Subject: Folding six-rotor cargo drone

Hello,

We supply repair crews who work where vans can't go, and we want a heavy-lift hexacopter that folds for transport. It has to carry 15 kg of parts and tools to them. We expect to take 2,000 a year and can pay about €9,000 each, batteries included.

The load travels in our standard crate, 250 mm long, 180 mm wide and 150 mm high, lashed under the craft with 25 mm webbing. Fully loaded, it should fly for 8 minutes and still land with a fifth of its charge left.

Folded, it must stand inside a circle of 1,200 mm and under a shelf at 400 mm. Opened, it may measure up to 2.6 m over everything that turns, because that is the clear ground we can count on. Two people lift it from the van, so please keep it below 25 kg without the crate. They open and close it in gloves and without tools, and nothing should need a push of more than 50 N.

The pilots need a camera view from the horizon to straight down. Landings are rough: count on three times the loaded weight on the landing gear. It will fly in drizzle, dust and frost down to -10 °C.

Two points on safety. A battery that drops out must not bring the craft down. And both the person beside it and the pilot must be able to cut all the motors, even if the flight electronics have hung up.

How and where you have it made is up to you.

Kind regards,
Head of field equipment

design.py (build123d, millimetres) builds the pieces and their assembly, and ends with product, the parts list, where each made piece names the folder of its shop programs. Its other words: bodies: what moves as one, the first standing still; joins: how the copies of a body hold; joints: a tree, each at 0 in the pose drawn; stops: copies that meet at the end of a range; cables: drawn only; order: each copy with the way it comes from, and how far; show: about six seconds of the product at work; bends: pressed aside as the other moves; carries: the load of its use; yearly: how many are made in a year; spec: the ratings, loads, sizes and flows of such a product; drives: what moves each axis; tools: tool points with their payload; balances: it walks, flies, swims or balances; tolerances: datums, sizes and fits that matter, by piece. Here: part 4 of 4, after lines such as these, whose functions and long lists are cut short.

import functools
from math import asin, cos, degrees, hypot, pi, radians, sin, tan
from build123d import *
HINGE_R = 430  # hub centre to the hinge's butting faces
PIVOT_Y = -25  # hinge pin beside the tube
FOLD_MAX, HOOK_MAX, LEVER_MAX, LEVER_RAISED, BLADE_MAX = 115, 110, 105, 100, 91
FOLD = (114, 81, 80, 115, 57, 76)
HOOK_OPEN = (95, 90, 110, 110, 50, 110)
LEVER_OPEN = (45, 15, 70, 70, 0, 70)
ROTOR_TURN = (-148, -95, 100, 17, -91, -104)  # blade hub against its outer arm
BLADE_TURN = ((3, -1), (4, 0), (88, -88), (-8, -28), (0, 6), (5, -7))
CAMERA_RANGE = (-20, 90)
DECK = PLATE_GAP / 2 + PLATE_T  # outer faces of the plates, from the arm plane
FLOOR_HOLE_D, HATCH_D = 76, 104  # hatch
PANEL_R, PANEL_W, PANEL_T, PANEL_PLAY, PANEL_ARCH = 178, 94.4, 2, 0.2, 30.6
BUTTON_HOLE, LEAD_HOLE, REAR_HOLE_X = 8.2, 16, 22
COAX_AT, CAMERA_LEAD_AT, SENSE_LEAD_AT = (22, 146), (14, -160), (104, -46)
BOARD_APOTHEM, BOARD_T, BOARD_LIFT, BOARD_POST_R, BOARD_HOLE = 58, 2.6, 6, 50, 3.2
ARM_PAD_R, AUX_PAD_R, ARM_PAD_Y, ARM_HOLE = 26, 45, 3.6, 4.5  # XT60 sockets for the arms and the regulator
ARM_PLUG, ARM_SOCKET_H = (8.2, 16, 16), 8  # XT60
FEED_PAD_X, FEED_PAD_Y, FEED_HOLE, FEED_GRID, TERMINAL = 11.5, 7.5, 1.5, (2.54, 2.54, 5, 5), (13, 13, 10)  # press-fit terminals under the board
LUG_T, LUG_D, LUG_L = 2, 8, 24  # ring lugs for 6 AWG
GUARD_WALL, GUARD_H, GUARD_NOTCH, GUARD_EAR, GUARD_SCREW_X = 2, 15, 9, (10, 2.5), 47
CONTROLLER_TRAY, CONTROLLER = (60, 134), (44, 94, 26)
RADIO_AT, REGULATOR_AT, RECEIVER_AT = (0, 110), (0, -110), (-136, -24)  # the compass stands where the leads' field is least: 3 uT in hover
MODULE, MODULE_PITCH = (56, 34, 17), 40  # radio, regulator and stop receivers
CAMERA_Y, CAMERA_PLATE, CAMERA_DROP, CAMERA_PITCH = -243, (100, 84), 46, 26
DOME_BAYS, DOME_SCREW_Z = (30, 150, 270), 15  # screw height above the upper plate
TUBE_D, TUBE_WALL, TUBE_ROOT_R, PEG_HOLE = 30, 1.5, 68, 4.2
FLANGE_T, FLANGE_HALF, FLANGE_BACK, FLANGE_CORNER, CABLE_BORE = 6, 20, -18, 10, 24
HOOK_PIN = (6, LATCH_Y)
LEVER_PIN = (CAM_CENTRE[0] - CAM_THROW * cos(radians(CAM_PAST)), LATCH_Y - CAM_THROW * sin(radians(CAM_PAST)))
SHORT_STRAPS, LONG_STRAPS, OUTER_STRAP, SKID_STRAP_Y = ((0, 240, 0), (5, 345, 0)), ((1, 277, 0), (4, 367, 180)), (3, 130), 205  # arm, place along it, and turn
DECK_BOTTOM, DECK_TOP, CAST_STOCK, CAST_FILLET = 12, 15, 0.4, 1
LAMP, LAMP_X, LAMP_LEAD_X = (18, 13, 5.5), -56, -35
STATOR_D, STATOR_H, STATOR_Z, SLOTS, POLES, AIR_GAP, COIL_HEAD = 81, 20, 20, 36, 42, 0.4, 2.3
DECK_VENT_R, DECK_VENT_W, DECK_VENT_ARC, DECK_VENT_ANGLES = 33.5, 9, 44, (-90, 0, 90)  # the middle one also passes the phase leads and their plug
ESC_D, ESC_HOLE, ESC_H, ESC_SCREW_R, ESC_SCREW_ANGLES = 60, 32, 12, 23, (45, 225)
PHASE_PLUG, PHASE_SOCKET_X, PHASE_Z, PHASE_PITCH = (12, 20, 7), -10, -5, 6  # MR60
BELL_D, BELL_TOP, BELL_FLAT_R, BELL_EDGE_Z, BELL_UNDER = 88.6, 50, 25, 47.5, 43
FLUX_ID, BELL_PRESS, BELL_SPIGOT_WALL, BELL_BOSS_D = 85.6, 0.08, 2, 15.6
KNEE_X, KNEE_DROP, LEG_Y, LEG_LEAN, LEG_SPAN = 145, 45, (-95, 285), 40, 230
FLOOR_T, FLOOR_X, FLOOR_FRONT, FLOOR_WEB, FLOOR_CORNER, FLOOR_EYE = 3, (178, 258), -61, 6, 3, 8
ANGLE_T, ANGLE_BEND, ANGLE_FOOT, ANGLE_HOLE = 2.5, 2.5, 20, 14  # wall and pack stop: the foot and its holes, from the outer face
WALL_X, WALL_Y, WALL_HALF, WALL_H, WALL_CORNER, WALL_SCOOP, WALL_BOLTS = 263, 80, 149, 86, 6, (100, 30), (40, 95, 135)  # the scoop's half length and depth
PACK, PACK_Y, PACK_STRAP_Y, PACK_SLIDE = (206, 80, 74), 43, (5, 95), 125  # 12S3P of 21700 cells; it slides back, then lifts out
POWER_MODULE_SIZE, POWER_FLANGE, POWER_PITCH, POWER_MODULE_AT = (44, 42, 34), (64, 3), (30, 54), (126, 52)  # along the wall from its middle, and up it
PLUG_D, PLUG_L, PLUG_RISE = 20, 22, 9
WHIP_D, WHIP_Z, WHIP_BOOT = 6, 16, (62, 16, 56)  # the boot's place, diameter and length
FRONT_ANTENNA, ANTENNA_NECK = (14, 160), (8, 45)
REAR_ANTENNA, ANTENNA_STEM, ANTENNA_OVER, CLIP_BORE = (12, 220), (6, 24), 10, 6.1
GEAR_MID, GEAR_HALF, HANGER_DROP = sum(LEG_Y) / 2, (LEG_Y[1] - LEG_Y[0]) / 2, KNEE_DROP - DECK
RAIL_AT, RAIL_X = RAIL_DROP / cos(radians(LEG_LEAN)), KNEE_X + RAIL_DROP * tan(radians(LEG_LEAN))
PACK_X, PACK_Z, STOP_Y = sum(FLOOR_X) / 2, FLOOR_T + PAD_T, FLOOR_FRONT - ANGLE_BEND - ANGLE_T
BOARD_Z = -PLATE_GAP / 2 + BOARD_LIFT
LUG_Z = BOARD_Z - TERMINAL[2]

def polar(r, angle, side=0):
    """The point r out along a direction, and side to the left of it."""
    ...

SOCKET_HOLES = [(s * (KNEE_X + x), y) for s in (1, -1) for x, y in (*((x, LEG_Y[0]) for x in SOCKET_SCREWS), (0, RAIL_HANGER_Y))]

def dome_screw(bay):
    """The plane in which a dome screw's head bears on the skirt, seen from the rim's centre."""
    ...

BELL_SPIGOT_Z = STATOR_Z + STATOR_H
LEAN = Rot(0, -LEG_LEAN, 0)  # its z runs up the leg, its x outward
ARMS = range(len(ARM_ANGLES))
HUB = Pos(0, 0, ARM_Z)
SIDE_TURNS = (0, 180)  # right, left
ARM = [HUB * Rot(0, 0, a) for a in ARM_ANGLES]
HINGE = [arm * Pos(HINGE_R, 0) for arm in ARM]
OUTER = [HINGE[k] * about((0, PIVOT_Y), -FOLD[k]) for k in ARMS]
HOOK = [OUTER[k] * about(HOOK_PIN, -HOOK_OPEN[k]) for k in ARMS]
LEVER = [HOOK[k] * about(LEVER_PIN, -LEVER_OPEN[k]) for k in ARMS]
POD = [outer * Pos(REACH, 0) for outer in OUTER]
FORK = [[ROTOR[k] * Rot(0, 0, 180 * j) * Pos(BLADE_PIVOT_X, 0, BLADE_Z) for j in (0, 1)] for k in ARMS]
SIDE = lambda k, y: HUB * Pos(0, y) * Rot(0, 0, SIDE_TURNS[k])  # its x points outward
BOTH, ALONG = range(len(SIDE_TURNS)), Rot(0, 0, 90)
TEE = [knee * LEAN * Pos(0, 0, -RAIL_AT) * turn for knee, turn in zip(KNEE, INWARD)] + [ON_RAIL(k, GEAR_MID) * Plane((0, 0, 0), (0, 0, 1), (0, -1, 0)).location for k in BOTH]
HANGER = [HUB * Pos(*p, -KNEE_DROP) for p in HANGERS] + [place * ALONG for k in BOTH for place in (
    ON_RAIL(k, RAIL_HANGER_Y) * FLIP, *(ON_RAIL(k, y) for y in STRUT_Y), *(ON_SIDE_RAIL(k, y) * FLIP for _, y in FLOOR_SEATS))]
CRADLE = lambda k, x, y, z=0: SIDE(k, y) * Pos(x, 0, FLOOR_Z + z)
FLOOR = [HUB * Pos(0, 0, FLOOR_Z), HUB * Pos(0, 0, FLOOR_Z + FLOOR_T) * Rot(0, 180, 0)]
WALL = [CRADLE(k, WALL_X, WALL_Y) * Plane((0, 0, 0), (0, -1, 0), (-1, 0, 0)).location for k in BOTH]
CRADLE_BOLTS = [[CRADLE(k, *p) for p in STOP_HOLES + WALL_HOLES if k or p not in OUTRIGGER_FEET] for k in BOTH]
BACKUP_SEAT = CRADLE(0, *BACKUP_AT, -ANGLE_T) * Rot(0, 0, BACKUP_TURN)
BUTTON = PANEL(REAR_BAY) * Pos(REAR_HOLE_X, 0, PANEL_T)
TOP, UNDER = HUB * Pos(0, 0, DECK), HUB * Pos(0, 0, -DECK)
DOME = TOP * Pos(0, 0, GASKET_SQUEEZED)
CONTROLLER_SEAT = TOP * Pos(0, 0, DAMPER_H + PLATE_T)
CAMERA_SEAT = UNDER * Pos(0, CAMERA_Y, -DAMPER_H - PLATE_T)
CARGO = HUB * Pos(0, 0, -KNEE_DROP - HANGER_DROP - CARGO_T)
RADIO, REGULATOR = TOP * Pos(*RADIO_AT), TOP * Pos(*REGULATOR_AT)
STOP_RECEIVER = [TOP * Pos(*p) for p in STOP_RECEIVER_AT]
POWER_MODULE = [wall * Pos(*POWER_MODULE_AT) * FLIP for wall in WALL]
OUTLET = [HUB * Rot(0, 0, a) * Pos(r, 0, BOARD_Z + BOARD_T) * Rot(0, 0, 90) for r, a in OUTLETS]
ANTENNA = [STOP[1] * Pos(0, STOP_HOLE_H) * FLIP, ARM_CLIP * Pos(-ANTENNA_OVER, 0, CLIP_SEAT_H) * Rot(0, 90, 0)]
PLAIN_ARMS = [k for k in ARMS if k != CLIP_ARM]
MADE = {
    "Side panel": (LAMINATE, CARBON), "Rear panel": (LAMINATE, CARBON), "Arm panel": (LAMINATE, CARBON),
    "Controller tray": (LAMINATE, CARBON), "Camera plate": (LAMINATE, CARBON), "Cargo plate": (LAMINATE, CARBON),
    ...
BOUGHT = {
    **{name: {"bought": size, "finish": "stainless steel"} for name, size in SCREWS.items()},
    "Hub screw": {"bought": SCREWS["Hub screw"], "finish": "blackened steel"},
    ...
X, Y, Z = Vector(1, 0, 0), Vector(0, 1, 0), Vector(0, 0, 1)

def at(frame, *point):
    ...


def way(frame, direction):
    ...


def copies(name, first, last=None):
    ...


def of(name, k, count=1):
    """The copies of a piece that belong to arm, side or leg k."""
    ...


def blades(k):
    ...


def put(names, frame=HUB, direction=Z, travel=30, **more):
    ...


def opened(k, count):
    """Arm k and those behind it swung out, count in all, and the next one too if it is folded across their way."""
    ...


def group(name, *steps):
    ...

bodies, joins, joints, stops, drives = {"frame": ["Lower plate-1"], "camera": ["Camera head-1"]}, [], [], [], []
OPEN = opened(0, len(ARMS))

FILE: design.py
for k in ARMS:
    n = k + 1
    one = lambda name: f"{name}-{n}"
    clamps, bushes, washers = of("Root clamp", k, 2) + of("Clamp cap", k, 2), of("Hinge bush", k, 2), of("Blade washer", k, 4)
    outer_rings, inner_rings = of("Bearing outer ring", k, 2), of("Bearing inner ring", k, 2)
    bodies[f"arm {n}"] = [*map(one, ("Outer sleeve", "Outer tube", "Hook pin", "Pod base", "Pod cover", "Speed controller", "Phase plug", "Pod lamp", "Stator", "Bearing spacer", "Circlip", "Cable bush")), *bushes, *outer_rings,
                          *of("Sleeve screw", k, 2), of("Sleeve peg", k, 2)[1], *of("Neck screw", k, 4), *of("Neck peg", k, 2), *of("Cover screw", k, 4), *of("Controller screw", k, 2),
                          *["Long strap-3"] * (k == OUTER_STRAP[0])]
    bodies[f"hook {n}"] = [one("Latch hook"), one("Lever bush")]
    bodies[f"lever {n}"] = [one("Latch lever"), one("Lever pin")]
    bodies[f"rotor {n}"] = [*map(one, ("Bell", "Flux ring", "Magnet set", "Motor shaft", "Shaft spacer", "Shaft retainer", "Retainer screw", "Blade hub", "Hub cap")), *inner_rings, *washers,
                            *of("Hub screw", k, 4), *of("Cap screw", k, 2), *of("Blade bolt", k, 2), *of("Blade bush", k, 2), *of("Blade spring", k, 2)]
    joins += [[one("Inner tube"), c, "clamp"] for c in clamps] + [[one("Root dowel"), clamps[0], "press"], [one("Root grommet"), one("Inner tube"), "press"]]
    joins += [[one("Inner tube"), one("Inner sleeve"), "clamp"], [one("Outer tube"), one("Outer sleeve"), "clamp"], [one("Outer tube"), one("Pod base"), "clamp"]]
    joins += [[b, one("Outer sleeve"), "press"] for b in bushes] + [[one("Lever bush"), one("Latch hook"), "press"], [one("Lever pin"), one("Latch lever"), "press"], [one("Hook pin"), one("Outer sleeve"), "press"]]
    joins += [[r, one("Pod base"), "press"] for r in outer_rings]
    joins += [[one("Stator"), one("Pod base"), "glue"], [one("Pod lamp"), one("Pod base"), "glue"], [one("Circlip"), one("Pod base"), "snap"], [one("Cable bush"), one("Pod base"), "press"]]
    joins += [[one("Motor shaft"), one("Bell"), "press"], [one("Flux ring"), one("Bell"), "press"], [one("Magnet set"), one("Flux ring"), "glue"]]
    joins += [[one(name), one("Bell"), "glue"] for name in ("Flux ring", "Magnet set")]  # the ring is pressed on wet with the magnets' epoxy, which also beds their ends on the spigot
    joins += [[one("Phase plug"), one("Speed controller"), "press"]]  # held by its sprung contacts
    # An arm swings with its blades laid along it, past the folded arm ahead of it.
    ahead, beyond = (k - 1) % len(ARMS), (k - 2) % len(ARMS)
    clear = {name: value for name, value in OPEN.items() if name != f"fold {n}"}
    for arm, side in ((k, 1), (ahead, 1), (beyond, -1)):
        clear |= {f"rotor {arm + 1}": 90 - ROTOR_TURN[arm], f"blade {arm + 1}a": side * 90 - BLADE_TURN[arm][0], f"blade {arm + 1}b": -side * 90 - BLADE_TURN[arm][1]}
    clear |= {f"fold {ahead + 1}": FOLD[ahead] - 100, f"hook {ahead + 1}": HOOK_OPEN[ahead] - HOOK_MAX}
    joints += [
        {"name": f"fold {n}", "type": "hinge", "on": "frame", "moves": f"arm {n}", "at": at(HINGE[k], 0, PIVOT_Y), "axis": [0, 0, 1], "range": [FOLD[k] - FOLD_MAX, FOLD[k]], "after": clear},
        {"name": f"hook {n}", "type": "hinge", "on": f"arm {n}", "moves": f"hook {n}", "at": at(OUTER[k], *HOOK_PIN), "axis": [0, 0, 1], "range": [HOOK_OPEN[k] - HOOK_MAX, HOOK_OPEN[k]],
         "after": {**opened(k, 1), f"lever {n}": LEVER_OPEN[k] - LEVER_RAISED}, "holds_by": "hand"},
        {"name": f"lever {n}", "type": "hinge", "on": f"hook {n}", "moves": f"lever {n}", "at": at(HOOK[k], *LEVER_PIN), "axis": [0, 0, 1], "range": [LEVER_OPEN[k] - LEVER_MAX, LEVER_OPEN[k]],
         "after": {**opened(k, 1), f"hook {n}": HOOK_OPEN[k]}, "holds_by": "hand"},
        {"name": f"rotor {n}", "type": "hinge", "on": f"arm {n}", "moves": f"rotor {n}", "at": at(POD[k], 0, 0), "axis": [0, 0, 1], "after": opened(k, 2)},
    ]
    stops += [{"joint": f"fold {n}", "at": value, "between": [one("Outer sleeve"), one("Inner sleeve")]} for value in (FOLD[k] - FOLD_MAX, FOLD[k])]
    drives += [{"joint": f"rotor {n}", "by": [one("Stator"), one("Magnet set")], "rated": 2.8, "peak": 5.7, "speed": 25200, "brake": False}]  # 0.095 N m an amp, 30 A steady; 4200 rpm at 60 A on full packs
    for j, side in enumerate("ab"):
        name = f"blade {n}{side}"
        bodies[name] = [blades(k)[j]]
        joints += [{"name": name, "type": "hinge", "on": f"rotor {n}", "moves": name, "at": at(FORK[k][j], 0, 0), "axis": [0, 0, 1],
                    "range": [-BLADE_MAX - BLADE_TURN[k][j], BLADE_MAX - BLADE_TURN[k][j]], "after": opened(k, 2), "holds_by": [washers[2 + j], blades(k)[j]]}]
joints += [{"name": "camera tilt", "type": "hinge", "on": "frame", "moves": "camera", "at": at(CAMERA_SEAT, 0, 0, -CAMERA_DROP), "axis": [1, 0, 0], "range": list(CAMERA_RANGE)}]
drives += [{"joint": "camera tilt", "by": ["Camera yoke-1", "Camera head-1"], "rated": 0.05, "peak": 0.1, "speed": 90, "brake": False}]

KNEES = [f"{name}-{k + 1}" for k in BOTH for name in ("Leg socket", "Rear knee")]
PINNED = copies("Plate hanger", 1, len(HANGER)) + copies("Rail tee", 1, len(TEE)) + [name for name in KNEES for _ in ("rail", "cross tube")]


def pins_in(*fittings):
    return [f"Spring pin-{n + 1}" for n, name in enumerate(PINNED) if name in fittings]


def side_hangers(k):
    """Under the lower plate, over the two struts, under the cradle's floor."""
    return copies("Plate hanger", 5 * k + 5, 5 * k + 9)


joins += [[f"Spring pin-{n + 1}", name, "press"] for n, name in enumerate(PINNED)]
for k in BOTH:
    n, (front, rear), middle = k + 1, KNEES[2 * k:2 * k + 2], f"Rail tee-{k + 5}"
    joins += [[f"Cross tube-{i + 1}", name, "glue"] for i, name in enumerate((front, middle, rear))] + [[f"Cross tube-{n}", name, "glue"] for name in of("Plate hanger", k, 2)]
    joins += [[f"Upper rail-{n}", name, "glue"] for name in (front, rear, *side_hangers(k)[:3])] + [[f"Side rail-{n}", name, "glue"] for name in of("Rail tee", k, 2) + side_hangers(k)[3:]]
    joins += [[pipe, shell, "clamp"] for j in (2 * k, 2 * k + 1) for shell in of("Skid clamp", j, 2) for pipe in (f"Leg-{j + 1}", f"Skid-{n}")]
    joins += [[f"Upper rail-{n}", name, "press"] for name in of("Rail plug", k, 2)]
    joins += [[f"Skid-{n}", name, "press"] for name in of("Skid grip", k, 2)] + [[f"Battery pad-{n}", f"Cradle floor-{n}", "glue"]]
    joins += [[name, f"{held}-{n}", "tie"] for name in of("Battery strap", k, 2) for held in ("Battery", "Cradle floor")]
joins += [[f"{plug_name}-{n + 1}", f"{seat}-{n + 1}", "press"] for plug_name, seat, places in (("Battery plug", "Power module", POWER_MODULE), ("Board plug", "Board socket", OUTLET))
          for n in range(len(places))]  # held by their sprung contacts and pulled by hand
joins += [[c, "Distribution board-1", "solder"] for c in copies("Board socket", 1, 7)] + [[c, "Distribution board-1", "press"] for c in copies("Feed terminal", 1, 4)]
joins += [[d, plate, "snap"] for d in copies("Damper", 1, 4) for plate in ("Upper plate-1", "Controller tray-1")]
joins += [[d, plate, "snap"] for d in copies("Damper", 5, 10) for plate in ("Lower plate-1", "Camera plate-1")]
joins += [[f"{name}-{i + 1}", f"Inner tube-{k + 1}", "tie"] for name, places in (("Arm strap", SHORT_STRAPS), ("Long strap", LONG_STRAPS)) for i, (k, *_) in enumerate(places)]
joins += [["Long strap-3", f"Outer tube-{OUTER_STRAP[0] + 1}", "tie"], ["Skid strap-1", "Skid-2", "tie"]]
joins += [[g, plate, "snap"] for g, plate in zip(copies("Plate grommet", 1, 6), ["Lower plate-1"] * 4 + ["Rear panel-1", "Upper plate-1"])]
joins += [["Dome gasket-1", "Upper plate-1", "glue"], ["Rosette rod-1", "Nose rosette-1", "glue"]]

# ---------------------------------------------------------------- order of assembly
order = [{"put": ["Lower plate-1"]}, put(copies("Plate grommet", 1, 4))]
for k in ARMS:
    inner, outer = of("Root clamp", k, 2)
    order += [group(f"root clamp {k + 1}", {"put": [inner]}, put(of("Root dowel", k), travel=15)), put([f"@root clamp {k + 1}"]), put([outer]),
              put(of("Clamp washer", k, 4), HUB, -Z, 10), put(of("Clamp screw", k, 4), HUB, -Z, 20)]
for k in BOTH:
    n, side = k + 1, SIDE(k, 0)
    lean, hangers, middle, shells, grips = side * LEAN, side_hangers(k), f"Rail tee-{k + 5}", of("Skid clamp", k, 4), of("Skid grip", k, 2)
    for j in (2 * k, 2 * k + 1):
        order += [group(f"leg {j + 1}", {"put": [KNEES[j]]}, put(of("Leg", j), lean, -Z, 40), put(of("Rail tee", j), lean, -Z, 130), put(of("Gear bolt", j, 3), lean, X, 35), put(of("Gear nut", j, 3), lean, -X, 10))]
    order += [
        group(f"upper rail {n}", {"put": of("Upper rail", k)}, put([middle], HUB, Y, 220), put(of("Gear bolt", 12 + k), travel=35), put(of("Gear nut", 12 + k), HUB, -Z, 10),
              put(hangers[:1], HUB, -Y, 190), put(hangers[1:2], HUB, -Y, 170), put(hangers[2:3], HUB, Y, 75), put(pins_in(*hangers[:3]), side, X)),
        group(f"side rail {n}", {"put": of("Side rail", k)}, put(hangers[3:4], HUB, -Y, 65), put(hangers[4:], HUB, Y, 65), put(pins_in(*hangers[3:]), side, X)),
        group(f"side frame {n}", {"put": [f"@leg {2 * n - 1}"]}, put([f"@upper rail {n}"], HUB, Y), put([f"@side rail {n}"], HUB, Y), put([f"@leg {2 * n}"], HUB, Y),
              put(pins_in(*KNEES[2 * k:2 * n])[0::2], travel=35), put(pins_in(*of("Rail tee", k, 2)), lean, -Z), put(shells[1::2], lean, -X), put(of("Skid", k), lean, X), put(shells[0::2], lean, X),
              *[put(of("Foot screw", 4 * k + j, 3), lean, (X, -X)[j % 2], 20) for j in range(4)], put(grips[:1], HUB, -Y, 85), put(grips[1:], HUB, Y, 85), put(of("Cradle strut", k, 2), HUB, -Z, 15)),
        group(f"cross tube {n}", {"put": of("Cross tube", k)}, put(of("Plate hanger", 2 * k), HUB, -X, 90), put(of("Plate hanger", 2 * k + 1), HUB, X, 90), put(pins_in(*of("Plate hanger", k, 2)), HUB, Y)),
    ]
order += [group("landing gear", {"put": ["@side frame 1"]}, *[put([name], HUB, -X, 35) for name in ("@cross tube 1", "@cross tube 2", "Cross tube-3", "@side frame 2")],
                put(pins_in(*KNEES)[1::2] + pins_in("Rail tee-5", "Rail tee-6"), HUB, Y), *[put(copies("Rail plug", 1, 4)[end::2], HUB, (-Y, Y)[end], 15) for end in (0, 1)]), put(["@landing gear"], HUB, -Z)]
order += [put(copies("Socket screw", 1, len(SOCKET_HOLES))), put(copies("Board spacer", 1, 4)),
          group("board", {"put": ["Distribution board-1"]}, put(copies("Board socket", 1, 7), travel=10), put(copies("Feed terminal", 1, 4), HUB, -Z, 10)), put(["@board"]),
          put(copies("Board screw", 1, 4)), put(copies("Board nut", 1, 4), HUB, -Z), put(copies("Spacer post", 1, 10)), put(copies("Post screw", 1, 10), HUB, -Z), put(copies("Damper", 5, 10), HUB, -Z)]
order += [group("camera", {"put": ["Camera plate-1"]}, put(["Camera yoke-1", "Camera head-1"], HUB, -Z), put(copies("Unit screw", 7, 8))), put(["@camera"], HUB, -Z),
          put(copies("Side panel", 1, 5)), group("rear panel", {"put": ["Rear panel-1"]}, put(["Enable button-1", "Plate grommet-5"], HUB, Y, 20), put(["Button nut-1"], HUB, -Y, 20)), put(["@rear panel"])]
for k in ARMS:
    n, outer, hinge = k + 1, OUTER[k], HINGE[k]
    one = lambda name: [f"{name}-{n}"]
    rings = [list(pair) for pair in zip(of("Bearing outer ring", k, 2), of("Bearing inner ring", k, 2))]
    pegs, bushes = of("Sleeve peg", k, 2), of("Hinge bush", k, 2)
    pinch = [of("Sleeve screw", len(ARMS) + PLAIN_ARMS.index(k), 2)] if k in PLAIN_ARMS else [copies("Clip spacer", 1, 2), ["Arm clip-1"], copies("Clip screw", 1, 2)]
    order += [
        group(f"bell {n}", {"put": one("Bell")}, put(one("Flux ring"), HUB, -Z), put(one("Magnet set"), HUB, -Z), put(one("Motor shaft"), travel=45)),
        group(f"pod {n}", {"put": one("Pod base")}, put(rings[0], travel=40), put(one("Bearing spacer") + one("Shaft spacer"), travel=35), put(rings[1]), put(one("Circlip"), travel=10), put(one("Stator")),
              put([f"@bell {n}"], travel=40), put(one("Shaft retainer"), HUB, -Z), put(one("Retainer screw"), HUB, -Z, 40), put(one("Speed controller"), HUB, -Z),
              put(of("Controller screw", k, 2), HUB, -Z), put(one("Phase plug"), outer, X, 10), put(one("Cable bush"), outer, -X, 65), put(one("Pod cover") + one("Pod lamp"), HUB, -Z), put(of("Cover screw", k, 4), HUB, -Z)),
        group(f"latch {n}", {"put": one("Latch hook")}, put(one("Lever bush"), travel=15), put(one("Latch lever"), LEVER[k], -X, 25), put(one("Lever pin"), travel=20)),
        group(f"outer arm {n}", {"put": one("Outer sleeve")}, put(bushes[:1], travel=15), put(bushes[1:], HUB, -Z, 15), put([f"@latch {n}"], outer, Y, 20), put(one("Hook pin"), travel=20),
              put(one("Outer tube"), outer, X, 50), put(pegs[1:] + of("Sleeve screw", k, 2)), put([f"@pod {n}"], outer, X, 60), put(of("Neck peg", k, 2) + of("Neck screw", k, 4))),
        group(f"arm {n}", {"put": one("Inner sleeve")}, put(of("Latch adjuster", k, 2), hinge, X, 15), put(one("Cam seat"), hinge, Y, 15), put(one("Seat screw"), hinge, -X, 15),
              put(one("Safety catch"), HUB, -Z, 20), put(one("Catch screw"), HUB, -Z, 20), put(one("Inner tube"), hinge, -X, 50), put(pegs[:1]), *map(put, pinch), put([f"@outer arm {n}"], hinge, X - Y, 20),
              put(one("Hinge pin"), travel=55), put(one("Hinge nut"), HUB, -Z, 15), put(one("Root grommet"), hinge, -X, 15)),
        put([f"@arm {n}"], travel=90), put(of("Clamp cap", k, 2)), put(of("Clamp bolt", k, 4)), put(one("Arm panel"), travel=50), put(one("Board plug"), travel=15),
    ]
order += [
    group("controller", {"put": ["Controller tray-1"]}, put(["Flight controller-1"]), put(copies("Unit screw", 5, 6), HUB, -Z, 15)),
    group("deck", {"put": ["Upper plate-1"]}, put(copies("Dome bracket", 1, 3) + ["Radio-1", "Regulator-1", "Satellite receiver-1", "Plate grommet-6"] + copies("Stop receiver", 1, 2)),
          put(copies("Bracket screw", 1, 6) + copies("Unit screw", 1, 4) + copies("Unit screw", 9, 12) + ["Receiver screw-1"], HUB, -Z, 15), put(["Nose rosette-1"]), put(copies("Rosette screw", 1, 3)),
          put(copies("Rosette nut", 1, 3), HUB, -Z, 15), put(["Rosette rod-1"], travel=15), put(copies("Damper", 1, 4)), put(["@controller"])),
    put(["Board plug-7"], travel=15), put(["@deck"]), put(copies("Post screw", 11, 20) + copies("Deck screw", 1, 24)),
    put(["Dome gasket-1"], travel=60), put(["Dome-1"], travel=90), *[put([f"Dome {name}-{i + 1}"], DOME * dome_screw(bay), Z, 12) for i, bay in enumerate(DOME_BAYS) for name in ("washer", "screw")],
]
order += [put(["Rear antenna-1"], ANTENNA[1], Z, 25), put(["Clip set screw-1"], travel=10)]
order += [group("outrigger", {"put": ["Outrigger-1"]}, put(["Backup receiver-1"]), put(copies("Receiver bolt", 1, 4)), put(of("Module nut", 2, 4), HUB, -Z, 15))]
CRADLE_EXTRAS = ([put(["@outrigger"], HUB, -Z, 15), put(copies("Outrigger bolt", 1, 3)), put(copies("Outrigger nut", 1, 3), HUB, -Z, 15)], [put(["Front antenna-1"], HUB, -Y), put(["Antenna screw-1"], HUB, Y, 15)])
for k in BOTH:
    first, screws = k * len(CRADLE_BOLTS[0]), of("Floor screw", k, 4)
    bolts, nuts = (copies(name, first + 1, first + len(CRADLE_BOLTS[k])) for name in ("Cradle bolt", "Cradle nut"))
    order += [group(f"wall {k + 1}", {"put": of("Cradle wall", k)}, put(of("Power module", k), WALL[k], -Z), put(of("Module bolt", k, 4), WALL[k], Z, 15), put(of("Module nut", k, 4), WALL[k], -Z, 35)),
              group(f"cradle {k + 1}", {"put": of("Cradle floor", k)}, put([f"@wall {k + 1}"], WALL[k], -Z, 20), put(of("Pack stop", k), HUB, -Y, 20), put(bolts), put(nuts, HUB, -Z, 15),
                    *CRADLE_EXTRAS[k], put(of("Battery pad", k), travel=90)),
              put([f"@cradle {k + 1}"], WALL[k], -Z, 95), put(screws[:2], travel=15), put(screws[2:], HUB, -Z, 15), put(of("Ring lug", k, 2), HUB, -Z, 15)]
order += [put(copies("Terminal screw", 1, 4), HUB, -Z, 15), put(["Board guard-1"], HUB, -Z, 20), put(copies("Guard screw", 1, 2), HUB, -Z, 15), put(["Cargo plate-1"], HUB, -Z), put(copies("Cargo screw", 1, 4), HUB, -Z, 15)]
for k in ARMS:
    washers = of("Blade washer", k, 4)
    order += [put(of("Blade hub", k)), put(of("Hub screw", k, 4)), put(of("Blade bush", k, 2)), put(of("Blade spring", k, 2)), put(washers[:2]), put(blades(k)), put(washers[2:]),
              put(of("Hub cap", k)), put(of("Cap screw", k, 2) + of("Blade bolt", k, 2))]
for k in BOTH:
    order += [{"put": of("Battery", k), "path": [[0, 0, 1], [0, PACK_SLIDE, 0], [0, 0, 130]]}, {"put": of("Battery strap", k, 2), "in_place": "tied"}, put(of("Battery plug", k), POWER_MODULE[k], X, 20)]
order += [{"put": copies("Arm strap", 1, 2) + copies("Long strap", 1, 3) + ["Skid strap-1"], "in_place": "tied"}]

# ---------------------------------------------------------------- electrics
# 43.2 V rail (50.4 V full): two 12S packs side by side, each giving 60 A in hover and 180 A for seconds. Each has its own 200 A coaxial plug on 8 AWG tails, its own power module
#   (socket, 200 A switch with precharge, 250 A fuse, current sensor) and a pair of 6 AWG leads to its own 250 A terminals on the board.
#   One pack alone holds the craft in the air. The two leads of a pair lie together and the arms' pairs are twisted, so that their fields nearly cancel
#   at the compass; the flight controller takes off the rest by the measured current.
#   The board's surge diode conducts from 60 V and clamps at 87; its capacitors, the regulator and all switches are 100 V parts.
# Stop loop: right power module, the radio's closed stop contact, those of the two stop receivers, enable button, left power module.
#   A stop receiver's contact is closed without power and opens only on its hand-held button's command. The loop passes no processor: opened at the button or from the ground,
#   it shuts off both modules, and with them every drive, until the button is pressed anew. It switches on only with both packs plugged in and within 1 V of each other.
#   Once on, either module feeds it: a module whose pack drops out opens only its own switch, which blocks both ways, so an empty socket's pins are never live.
# Each rotor: XT60 plug on the board, two 12 AWG wires inside the arm (20 A in hover, 60 A peak), its 80 A speed controller, MR60 plug, three 12 AWG phase leads to the stator.
#   No brake and no encoder. A three-core lead from the flight controller sets the speed; a controller stops when that signal is lost. It also feeds the pod's lamp.
# 12 V 3 A rail: regulator, from the board's fused socket, to radio, gimbal camera and stop receivers. 5 V 5 A rail: regulator to flight controller, and from there to the satellite and backup receivers.
# Flight controller inputs: both power modules (volts, amps), radio, backup receiver, satellite receiver. Output: camera tilt. The camera's video goes to the radio by a lead of its own.
RED, BLACK_WIRE, GREY = "red rubber", "black rubber", "dark grey rubber"
MAIN_WIRE, PACK_WIRE, ARM_WIRE, LEAD_WIRE, THIN_WIRE = 8.5, 6.5, 4.5, 3, 2
TWIST_PITCH, TWIST_TURNS, WIRE_Z = 56, 6, 1.5


def cable(d, finish, *points):
    """Points are (frame, place, direction), on the first body unless a body's name follows."""
    return {"d": d, "finish": finish, "through": [[body[0] if body else "frame", at(frame, *place), way(frame, direction)] for frame, place, direction, *body in points]}


def along_arm(k, y, z, *between):
    """From the root of arm k across its hinge to its speed controller."""
    arm = f"arm {k + 1}"
    return [(ARM[k], (TUBE_ROOT_R, y, z), X), *between, (HINGE[k], (-FLANGE_T, y, z), X), (OUTER[k], (FLANGE_T, y, z), X, arm), (POD[k], (-((ESC_D / 2) ** 2 - y * y) ** 0.5, y, z), X, arm)]


def twisted(k, pole):
    """One wire of arm k's twisted pair, a point each quarter turn."""
    r, lean = pole * (ARM_WIRE / 2 + 0.1), 2 * pi / TWIST_PITCH
    return [(ARM[k], (TUBE_ROOT_R + q * TWIST_PITCH / 4, r * cos(q * pi / 2), WIRE_Z + r * sin(q * pi / 2)), (1, *polar(r * lean, 90 * q + 90))) for q in range(1, 4 * TWIST_TURNS)]


def from_port(side, y, down=None):
    """Out of a socket of the flight controller and, if a place is given, down through the hatch there."""
    points = [(CONTROLLER_SEAT, (side * (CONTROLLER[0] / 2 - 3), y, 12), side * X)]
    return points + [(HUB, (*down, DECK + 5), -Z)] if down else points


def under_floor(k, y, z):
    """Outward between side k's cradle floor and its side rail, and under the wall's foot."""
    lane = CRADLE(k, 0, LANE_Y[k])
    return [(lane, ((FLOOR_X[0], KNEE_X)[k] - 6, y, z), X), (lane, (RAIL_X, y, z), X), (lane, (WALL_X - ANGLE_HOLE, y, z - ANGLE_T - FLOOR_T), X)]


def main_lead(k, pole):
    """From a lug out of the guard, down past the cargo plate and under the cradle to side k's power module. The left pair passes over a cross tube and takes half a twist."""
    side, lane, z = SIDE_HUB[k], pole * (-1) ** k, LUG_Z - LUG_D / 2
    between = ([(side, (38, -74 + lane * PAIR, -38), (1, 0, -0.2)), (side, (85, -70 + lane * PAIR, -54), (1, 0.25, -0.6))],
               [(side, (lane * PAIR, -GEAR_MID, -31), -Y), (side, (45, -175, -72 + 5 * pole), (1, -0.7, -0.8))])[k]
    return [(side, (lane * FEED_PAD_X, -FEED_PAD_Y - LUG_L, z), -Y), (side, (lane * FEED_PAD_X, -FLOOR_HOLE_D / 2 - GUARD_WALL, z), -Y), *between, *under_floor(k, pole * PAIR, -8),
            (POWER_MODULE[k], (-pole * PAIR, POWER_MODULE_SIZE[1] / 2, 20), -Y)]


def to_cradle(k, lane):
    """A thin lead down through the lower plate and under side k's cradle, on top of the main leads."""
    side, (x, y) = SIDE_HUB[k], SENSE_LEAD_AT
    between = ([(side, (135, y + 4 * lane, -80), (1, 0, -0.9))], [(side, (x + 3.5 * lane, -GEAR_MID, -68), (0, -1, -0.3)), (side, (x + 3.5 * lane, -165, -96), (0.2, -1, -0.4))])[k]
    return [(side, (x + 3.5 * lane, y, -DECK), -Z), *between, *under_floor(k, 7 * lane, -2)]


def to_module(k, lane):
    return [*to_cradle(k, lane), (POWER_MODULE[k], (-7 * lane, POWER_MODULE_SIZE[1] / 2, 13), -Y)]


def to_camera(dx, dy, z):
    """Past the nose bay's post, down through the lower plate and on to the camera."""
    x, y = CAMERA_LEAD_AT[0] + dx, CAMERA_LEAD_AT[1] + dy
    return [(HUB, (x, y + 20, 0), -Y), (HUB, (x, y, -DECK + 1), -Z), (CAMERA_SEAT, (x - 4, 60, z - 2), (-0.2, -1, 0)), (CAMERA_SEAT, (x - 11, 19.3, z), -Y)]


def past_tube(angle, z, turn):
    """Between an arm's tube and a plate."""
    return (HUB, (*polar(120, angle), z), polar(1, angle + turn))


def reverse(points):
    return [(frame, place, -Vector(direction), *body) for frame, place, direction, *body in points[::-1]]


cables, LANE_Y = [], (-37, 189)
SIGNAL_PORTS = ((-1, -22), (1, -22), (1, 8), (1, 22), (-1, 22), (-1, 8))
SIDE_HUB, PAIR, PLUG_TOP, BEND_R = [HUB * Rot(0, 0, a) for a in SIDE_TURNS], MAIN_WIRE / 2 + 0.1, BOARD_Z + BOARD_T + ARM_SOCKET_H + ARM_PLUG[2], 3 * ARM_WIRE
POLES_PLUS_FIRST = ((1, RED), (-1, BLACK_WIRE))
for k in ARMS:
    (side, y), arm = SIGNAL_PORTS[k], f"arm {k + 1}"
    cables += [cable(ARM_WIRE, finish, (ARM[k], (ARM_PAD_R, s * ARM_PAD_Y, PLUG_TOP), Z), (ARM[k], (ARM_PAD_R + BEND_R, s * 3, PLUG_TOP + BEND_R), X),
                     (ARM[k], (54, s * 3, 12.5), (1, 0, -3.5)), *along_arm(k, s * 3, WIRE_Z, *twisted(k, s))) for s, finish in POLES_PLUS_FIRST]
    cables += [cable(LEAD_WIRE, GREY, *from_port(side, y, (side * 38, y)), *along_arm(k, 0, 5, *[(ARM[k], (r, 0, 9), X) for r in (TUBE_ROOT_R + 22, HINGE_R - 40)]))]
    cables += [cable(ARM_WIRE, BLACK_WIRE, *[(POD[k], (x, s * PHASE_PITCH, z), direction, arm) for x, z, direction in (
        (PHASE_SOCKET_X + PHASE_PLUG[0], PHASE_Z, X), (DECK_VENT_R - BEND_R, 4 - BEND_R, X), (DECK_VENT_R, 4, Z), (DECK_VENT_R, STATOR_Z - COIL_HEAD, Z))]) for s in (-1, 0, 1)]
    cables += [cable(THIN_WIRE, BLACK_WIRE, (POD[k], (LAMP_X + LAMP[0] / 2, 0, -22), (1, 0, -0.7), arm), (POD[k], (-41, 0, -24), X, arm), (POD[k], (LAMP_LEAD_X, 0, -18), Z, arm),
                     (POD[k], (-28, 0, DECK_BOTTOM - ESC_H), Z, arm))]
for k in BOTH:
    for pole, finish in POLES_PLUS_FIRST:
        end, y, out, inside = POWER_MODULE_SIZE[0] / 2 + PLUG_L, pole * (PACK_WIRE / 2 + 0.1) - PLUG_RISE, POWER_MODULE_SIZE[2] / 2, PACK_X + 21 - WALL_X
        start = PACK[0] / 2 + (-1) ** k * (WALL_Y - PACK_Y) - POWER_MODULE_AT[0]
        cables += [cable(PACK_WIRE, BLACK_WIRE, *[(POWER_MODULE[k], (x, y, z), direction) for x, z, direction in ((start, inside, X), (end, inside, X), (end + (out - inside) / 2, (inside + out) / 2, Z), (end, out, -X))]),
                   cable(MAIN_WIRE, finish, *main_lead(k, pole))]
    port = from_port(-1, 36, (-40, 27)) if k else from_port(1, -8, (46, -10))
    cables += [cable(LEAD_WIRE, GREY, *port, *[(SIDE_HUB[k], (*polar(r, 330), 0), polar(1, 330)) for r in (70, 84)], *to_module(k, 0))]
cables += [
    cable(THIN_WIRE, RED, (BUTTON, (2.5, 0, -17), -Z), (HUB, (-34, 128, -12), (-0.6, -0.7, -0.3)), past_tube(120, -18.5, 90), (HUB, (-100, 58, -8), (-0.5, -1, 0)), *to_module(1, 1)),
    cable(THIN_WIRE, RED, (BUTTON, (-2.5, 0, -17), -Z), (HUB, (-8, 152, 3), X), (HUB, (COAX_AT[0], COAX_AT[1] + 4, 20), Z), (HUB, (6, 151, 35), -X), (STOP_RECEIVER[0], (10, MODULE[1] / 2, 9), -Y)),
    cable(LEAD_WIRE, GREY, (STOP_RECEIVER[0], (-15, -MODULE[1] / 2, 9), -Y), (STOP_RECEIVER[1], (15, MODULE[1] / 2, 9), -Y)),  # the loop and the supply
    cable(THIN_WIRE, RED, (STOP_RECEIVER[1], (22, MODULE[1] / 2, 9), Y), (HUB, (-50, 74, 33), X), (RADIO, (-14, -MODULE[1] / 2, 9), Y)),
    cable(LEAD_WIRE, GREY, (REGULATOR, (-MODULE[0] / 2, -6, 9), -X), (HUB, (-92, -50, 30), (-0.3, 1, 0)), (STOP_RECEIVER[1], (6, -MODULE[1] / 2, 9), Y)),
    cable(THIN_WIRE, RED, (RADIO, (COAX_AT[0], MODULE[1] / 2, 7), Y), (HUB, (COAX_AT[0], COAX_AT[1] - 4, 20), -Z), (HUB, (34, 126, 10), (0.7, -0.7, 0)), past_tube(60, 18.5, -90), (HUB, (104, 60, 8), polar(1, 300)),
          past_tube(0, 18.5, -90), (HUB, (110, -36, 4), (-0.3, -0.6, -0.8)), *to_module(0, 1)),
    cable(LEAD_WIRE, GREY, (RADIO, (10, -MODULE[1] / 2, 9), -Y), (HUB, (36, 66, 30), (0.3, -1, 0)), (HUB, (40, 22, 30), -Y), (HUB, (34, -18, 22), (-0.5, -1, -0.4)), (HUB, (6, -66, 2), -Y), *to_camera(0, 2, -11)),
    *[cable(THIN_WIRE, finish, (OUTLET[-1], (s * ARM_PAD_Y, 0, ARM_SOCKET_H + ARM_PLUG[2]), Z), (HUB, (s * 1.5, -60, 30), -Y), (REGULATOR, (s * 1.5, MODULE[1] / 2, 6), -Y)) for s, finish in POLES_PLUS_FIRST],
    cable(LEAD_WIRE, GREY, *from_port(1, -36), (HUB, (46, -72, 44), -Y), (REGULATOR, (MODULE[0] / 2, 6, 9), -X)),
    cable(LEAD_WIRE, GREY, (REGULATOR, (MODULE[0] / 2, -6, 9), X), (HUB, (92, -50, 30), (0.3, 1, 0)), (HUB, (92, 50, 30), (-0.3, 1, 0)), (RADIO, (MODULE[0] / 2, 6, 9), -X)),
    cable(LEAD_WIRE, GREY, *from_port(1, 36), (HUB, (46, 72, 44), Y), (RADIO, (MODULE[0] / 2, -6, 9), -X)),
    cable(LEAD_WIRE, GREY, *from_port(-1, -8), (TOP, (RECEIVER_AT[0] + 25, RECEIVER_AT[1], 39), -X)),
    *[cable(LEAD_WIRE, GREY, *start, (HUB, (x - 14, -66, 6), -Y), *to_camera(x - CAMERA_LEAD_AT[0], -2, -7))
      for x, start in ((CAMERA_LEAD_AT[0] - 2, from_port(-1, -36, (-38, -29))), (CAMERA_LEAD_AT[0] + 2, [(REGULATOR, (12, MODULE[1] / 2, 6), Y), (HUB, (12, -50, 30), Y), (HUB, (11, -39, 18), -Z)]))],
    cable(5, BLACK_WIRE, (RADIO, (COAX_AT[0] + 3, MODULE[1] / 2, 13), Y), (HUB, (COAX_AT[0] + 3, COAX_AT[1], 20), -Z), (HUB, (REAR_HOLE_X, PANEL_R - 8, 0), Y), (HUB, (72, 262, 20), (0.1, 1, 0.15)), (ANTENNA[1], (0, 0, REAR_ANTENNA[1]), -Z)),
    cable(LEAD_WIRE, BLACK_WIRE, (RADIO, (COAX_AT[0] - 3, MODULE[1] / 2, 13), Y), (HUB, (COAX_AT[0] - 3, COAX_AT[1], 20), -Z), (HUB, (COAX_AT[0], COAX_AT[1], -22), -Z), (HUB, (0, 128, -52), (-1, -0.2, -0.2)),
          (HUB, (-62, 122, -60), (-1, -0.2, -0.1)), (HUB, (-88, 70, -62), (-0.1, -1, 0)), (HUB, (-115, -50, -64), (-0.6, -1, 0)), (HUB, (-170, -75, -58), (-1, 0, 0.3)),
          (ANTENNA[0], (-ANTENNA_NECK[0] / 2, 0, 12), X)),
    cable(LEAD_WIRE, BLACK_WIRE, (CONTROLLER_SEAT, (0, CONTROLLER[1] / 2 - 3, 12), Y), (HUB, (28, 64, 56), X), (HUB, (54, 15, 52), -Y), (HUB, (44, -17, DECK + 5), -Z),
          *[(HUB, (*polar(r, 330), -4), polar(1, 330)) for r in (70, 84)], *to_cradle(0, -1), (FLOOR[0], (300, -48, -5), (1, 0.1, 0.1)), (FLOOR[0], (380, -34, 8), (1, 0.4, 0.1)),
          (FLOOR[0], (425, -10, 13), X), (FLOOR[0], (442, -26, 14), -Y), (BACKUP_SEAT, (WHIP_BOOT[0] + WHIP_BOOT[1] / 2, -5, WHIP_Z), -X)),
]

STRAIGHT = {f"blade {k + 1}{side}": -BLADE_TURN[k][j] for k in ARMS for j, side in enumerate("ab")}
spin = lambda turns: {f"rotor {k + 1}": (-360 if k % 2 else 360) * turns for k in ARMS}
show = [
    {"move": OPEN, "seconds": 1.8},
    {"move": {f"lever {k + 1}": LEVER_OPEN[k] - LEVER_RAISED for k in ARMS}, "seconds": 0.3},
    {"move": {**{f"hook {k + 1}": HOOK_OPEN[k] for k in ARMS}, **STRAIGHT}, "seconds": 0.6},
    {"move": {f"lever {k + 1}": LEVER_OPEN[k] for k in ARMS}, "seconds": 0.4},
    {"move": {**spin(0.5), "camera tilt": 20}, "seconds": 0.9},
    {"move": {**spin(3), "camera tilt": 70}, "seconds": 2, "steady": True},
]

pieces = {name: {"folder": name.lower().replace(" ", "_"), "material": material, "finish": finish} for name, (material, finish) in MADE.items()}
pieces["Safety catch"]["flexible"] = True

product = {
    "name": "Folding heavy-lift hexacopter",
    "yearly": 2000,
    "pieces": {**pieces, **BOUGHT},
    "bodies": bodies,
    "joins": joins,
    "joints": joints,
    "stops": stops,
    "bends": [[f"Safety catch-{k + 1}", f"Latch lever-{k + 1}"] for k in ARMS],
    "drives": drives,
    "tools": [{"on": "Cargo plate-1", "at": at(CARGO, 0, 0), "payload_kg": 15}],
    "balances": True,
    "order": order,
    "cables": cables,
    "show": show,
    "carries": [{"on": ["Cargo plate-1"], "newtons": 150}],
    "tolerances": {  # the flux ring's press fit stays tight in frost
        "Bell": {"features": [{"at": [(FLUX_ID + BELL_PRESS) / 2, 0, (BELL_SPIGOT_Z + BELL_UNDER) / 2], "size": "js7"}]},
        "Flux ring": {"features": [{"at": [FLUX_ID / 2, 0, (BELL_SPIGOT_Z + BELL_UNDER) / 2], "size": "JS7"}]},
    },
    "spec": {
        "grams": 20500,
        "volts": 43.2,
        "watts": 5000,
        "loads": [{"on": "Pod base-1", "newtons": 170, "way": [0, 0, 1], "at": at(POD[0], 0, 0, STATOR_Z)}],  # the arm's rating; in use it comes only on an open, latched arm
    },
}
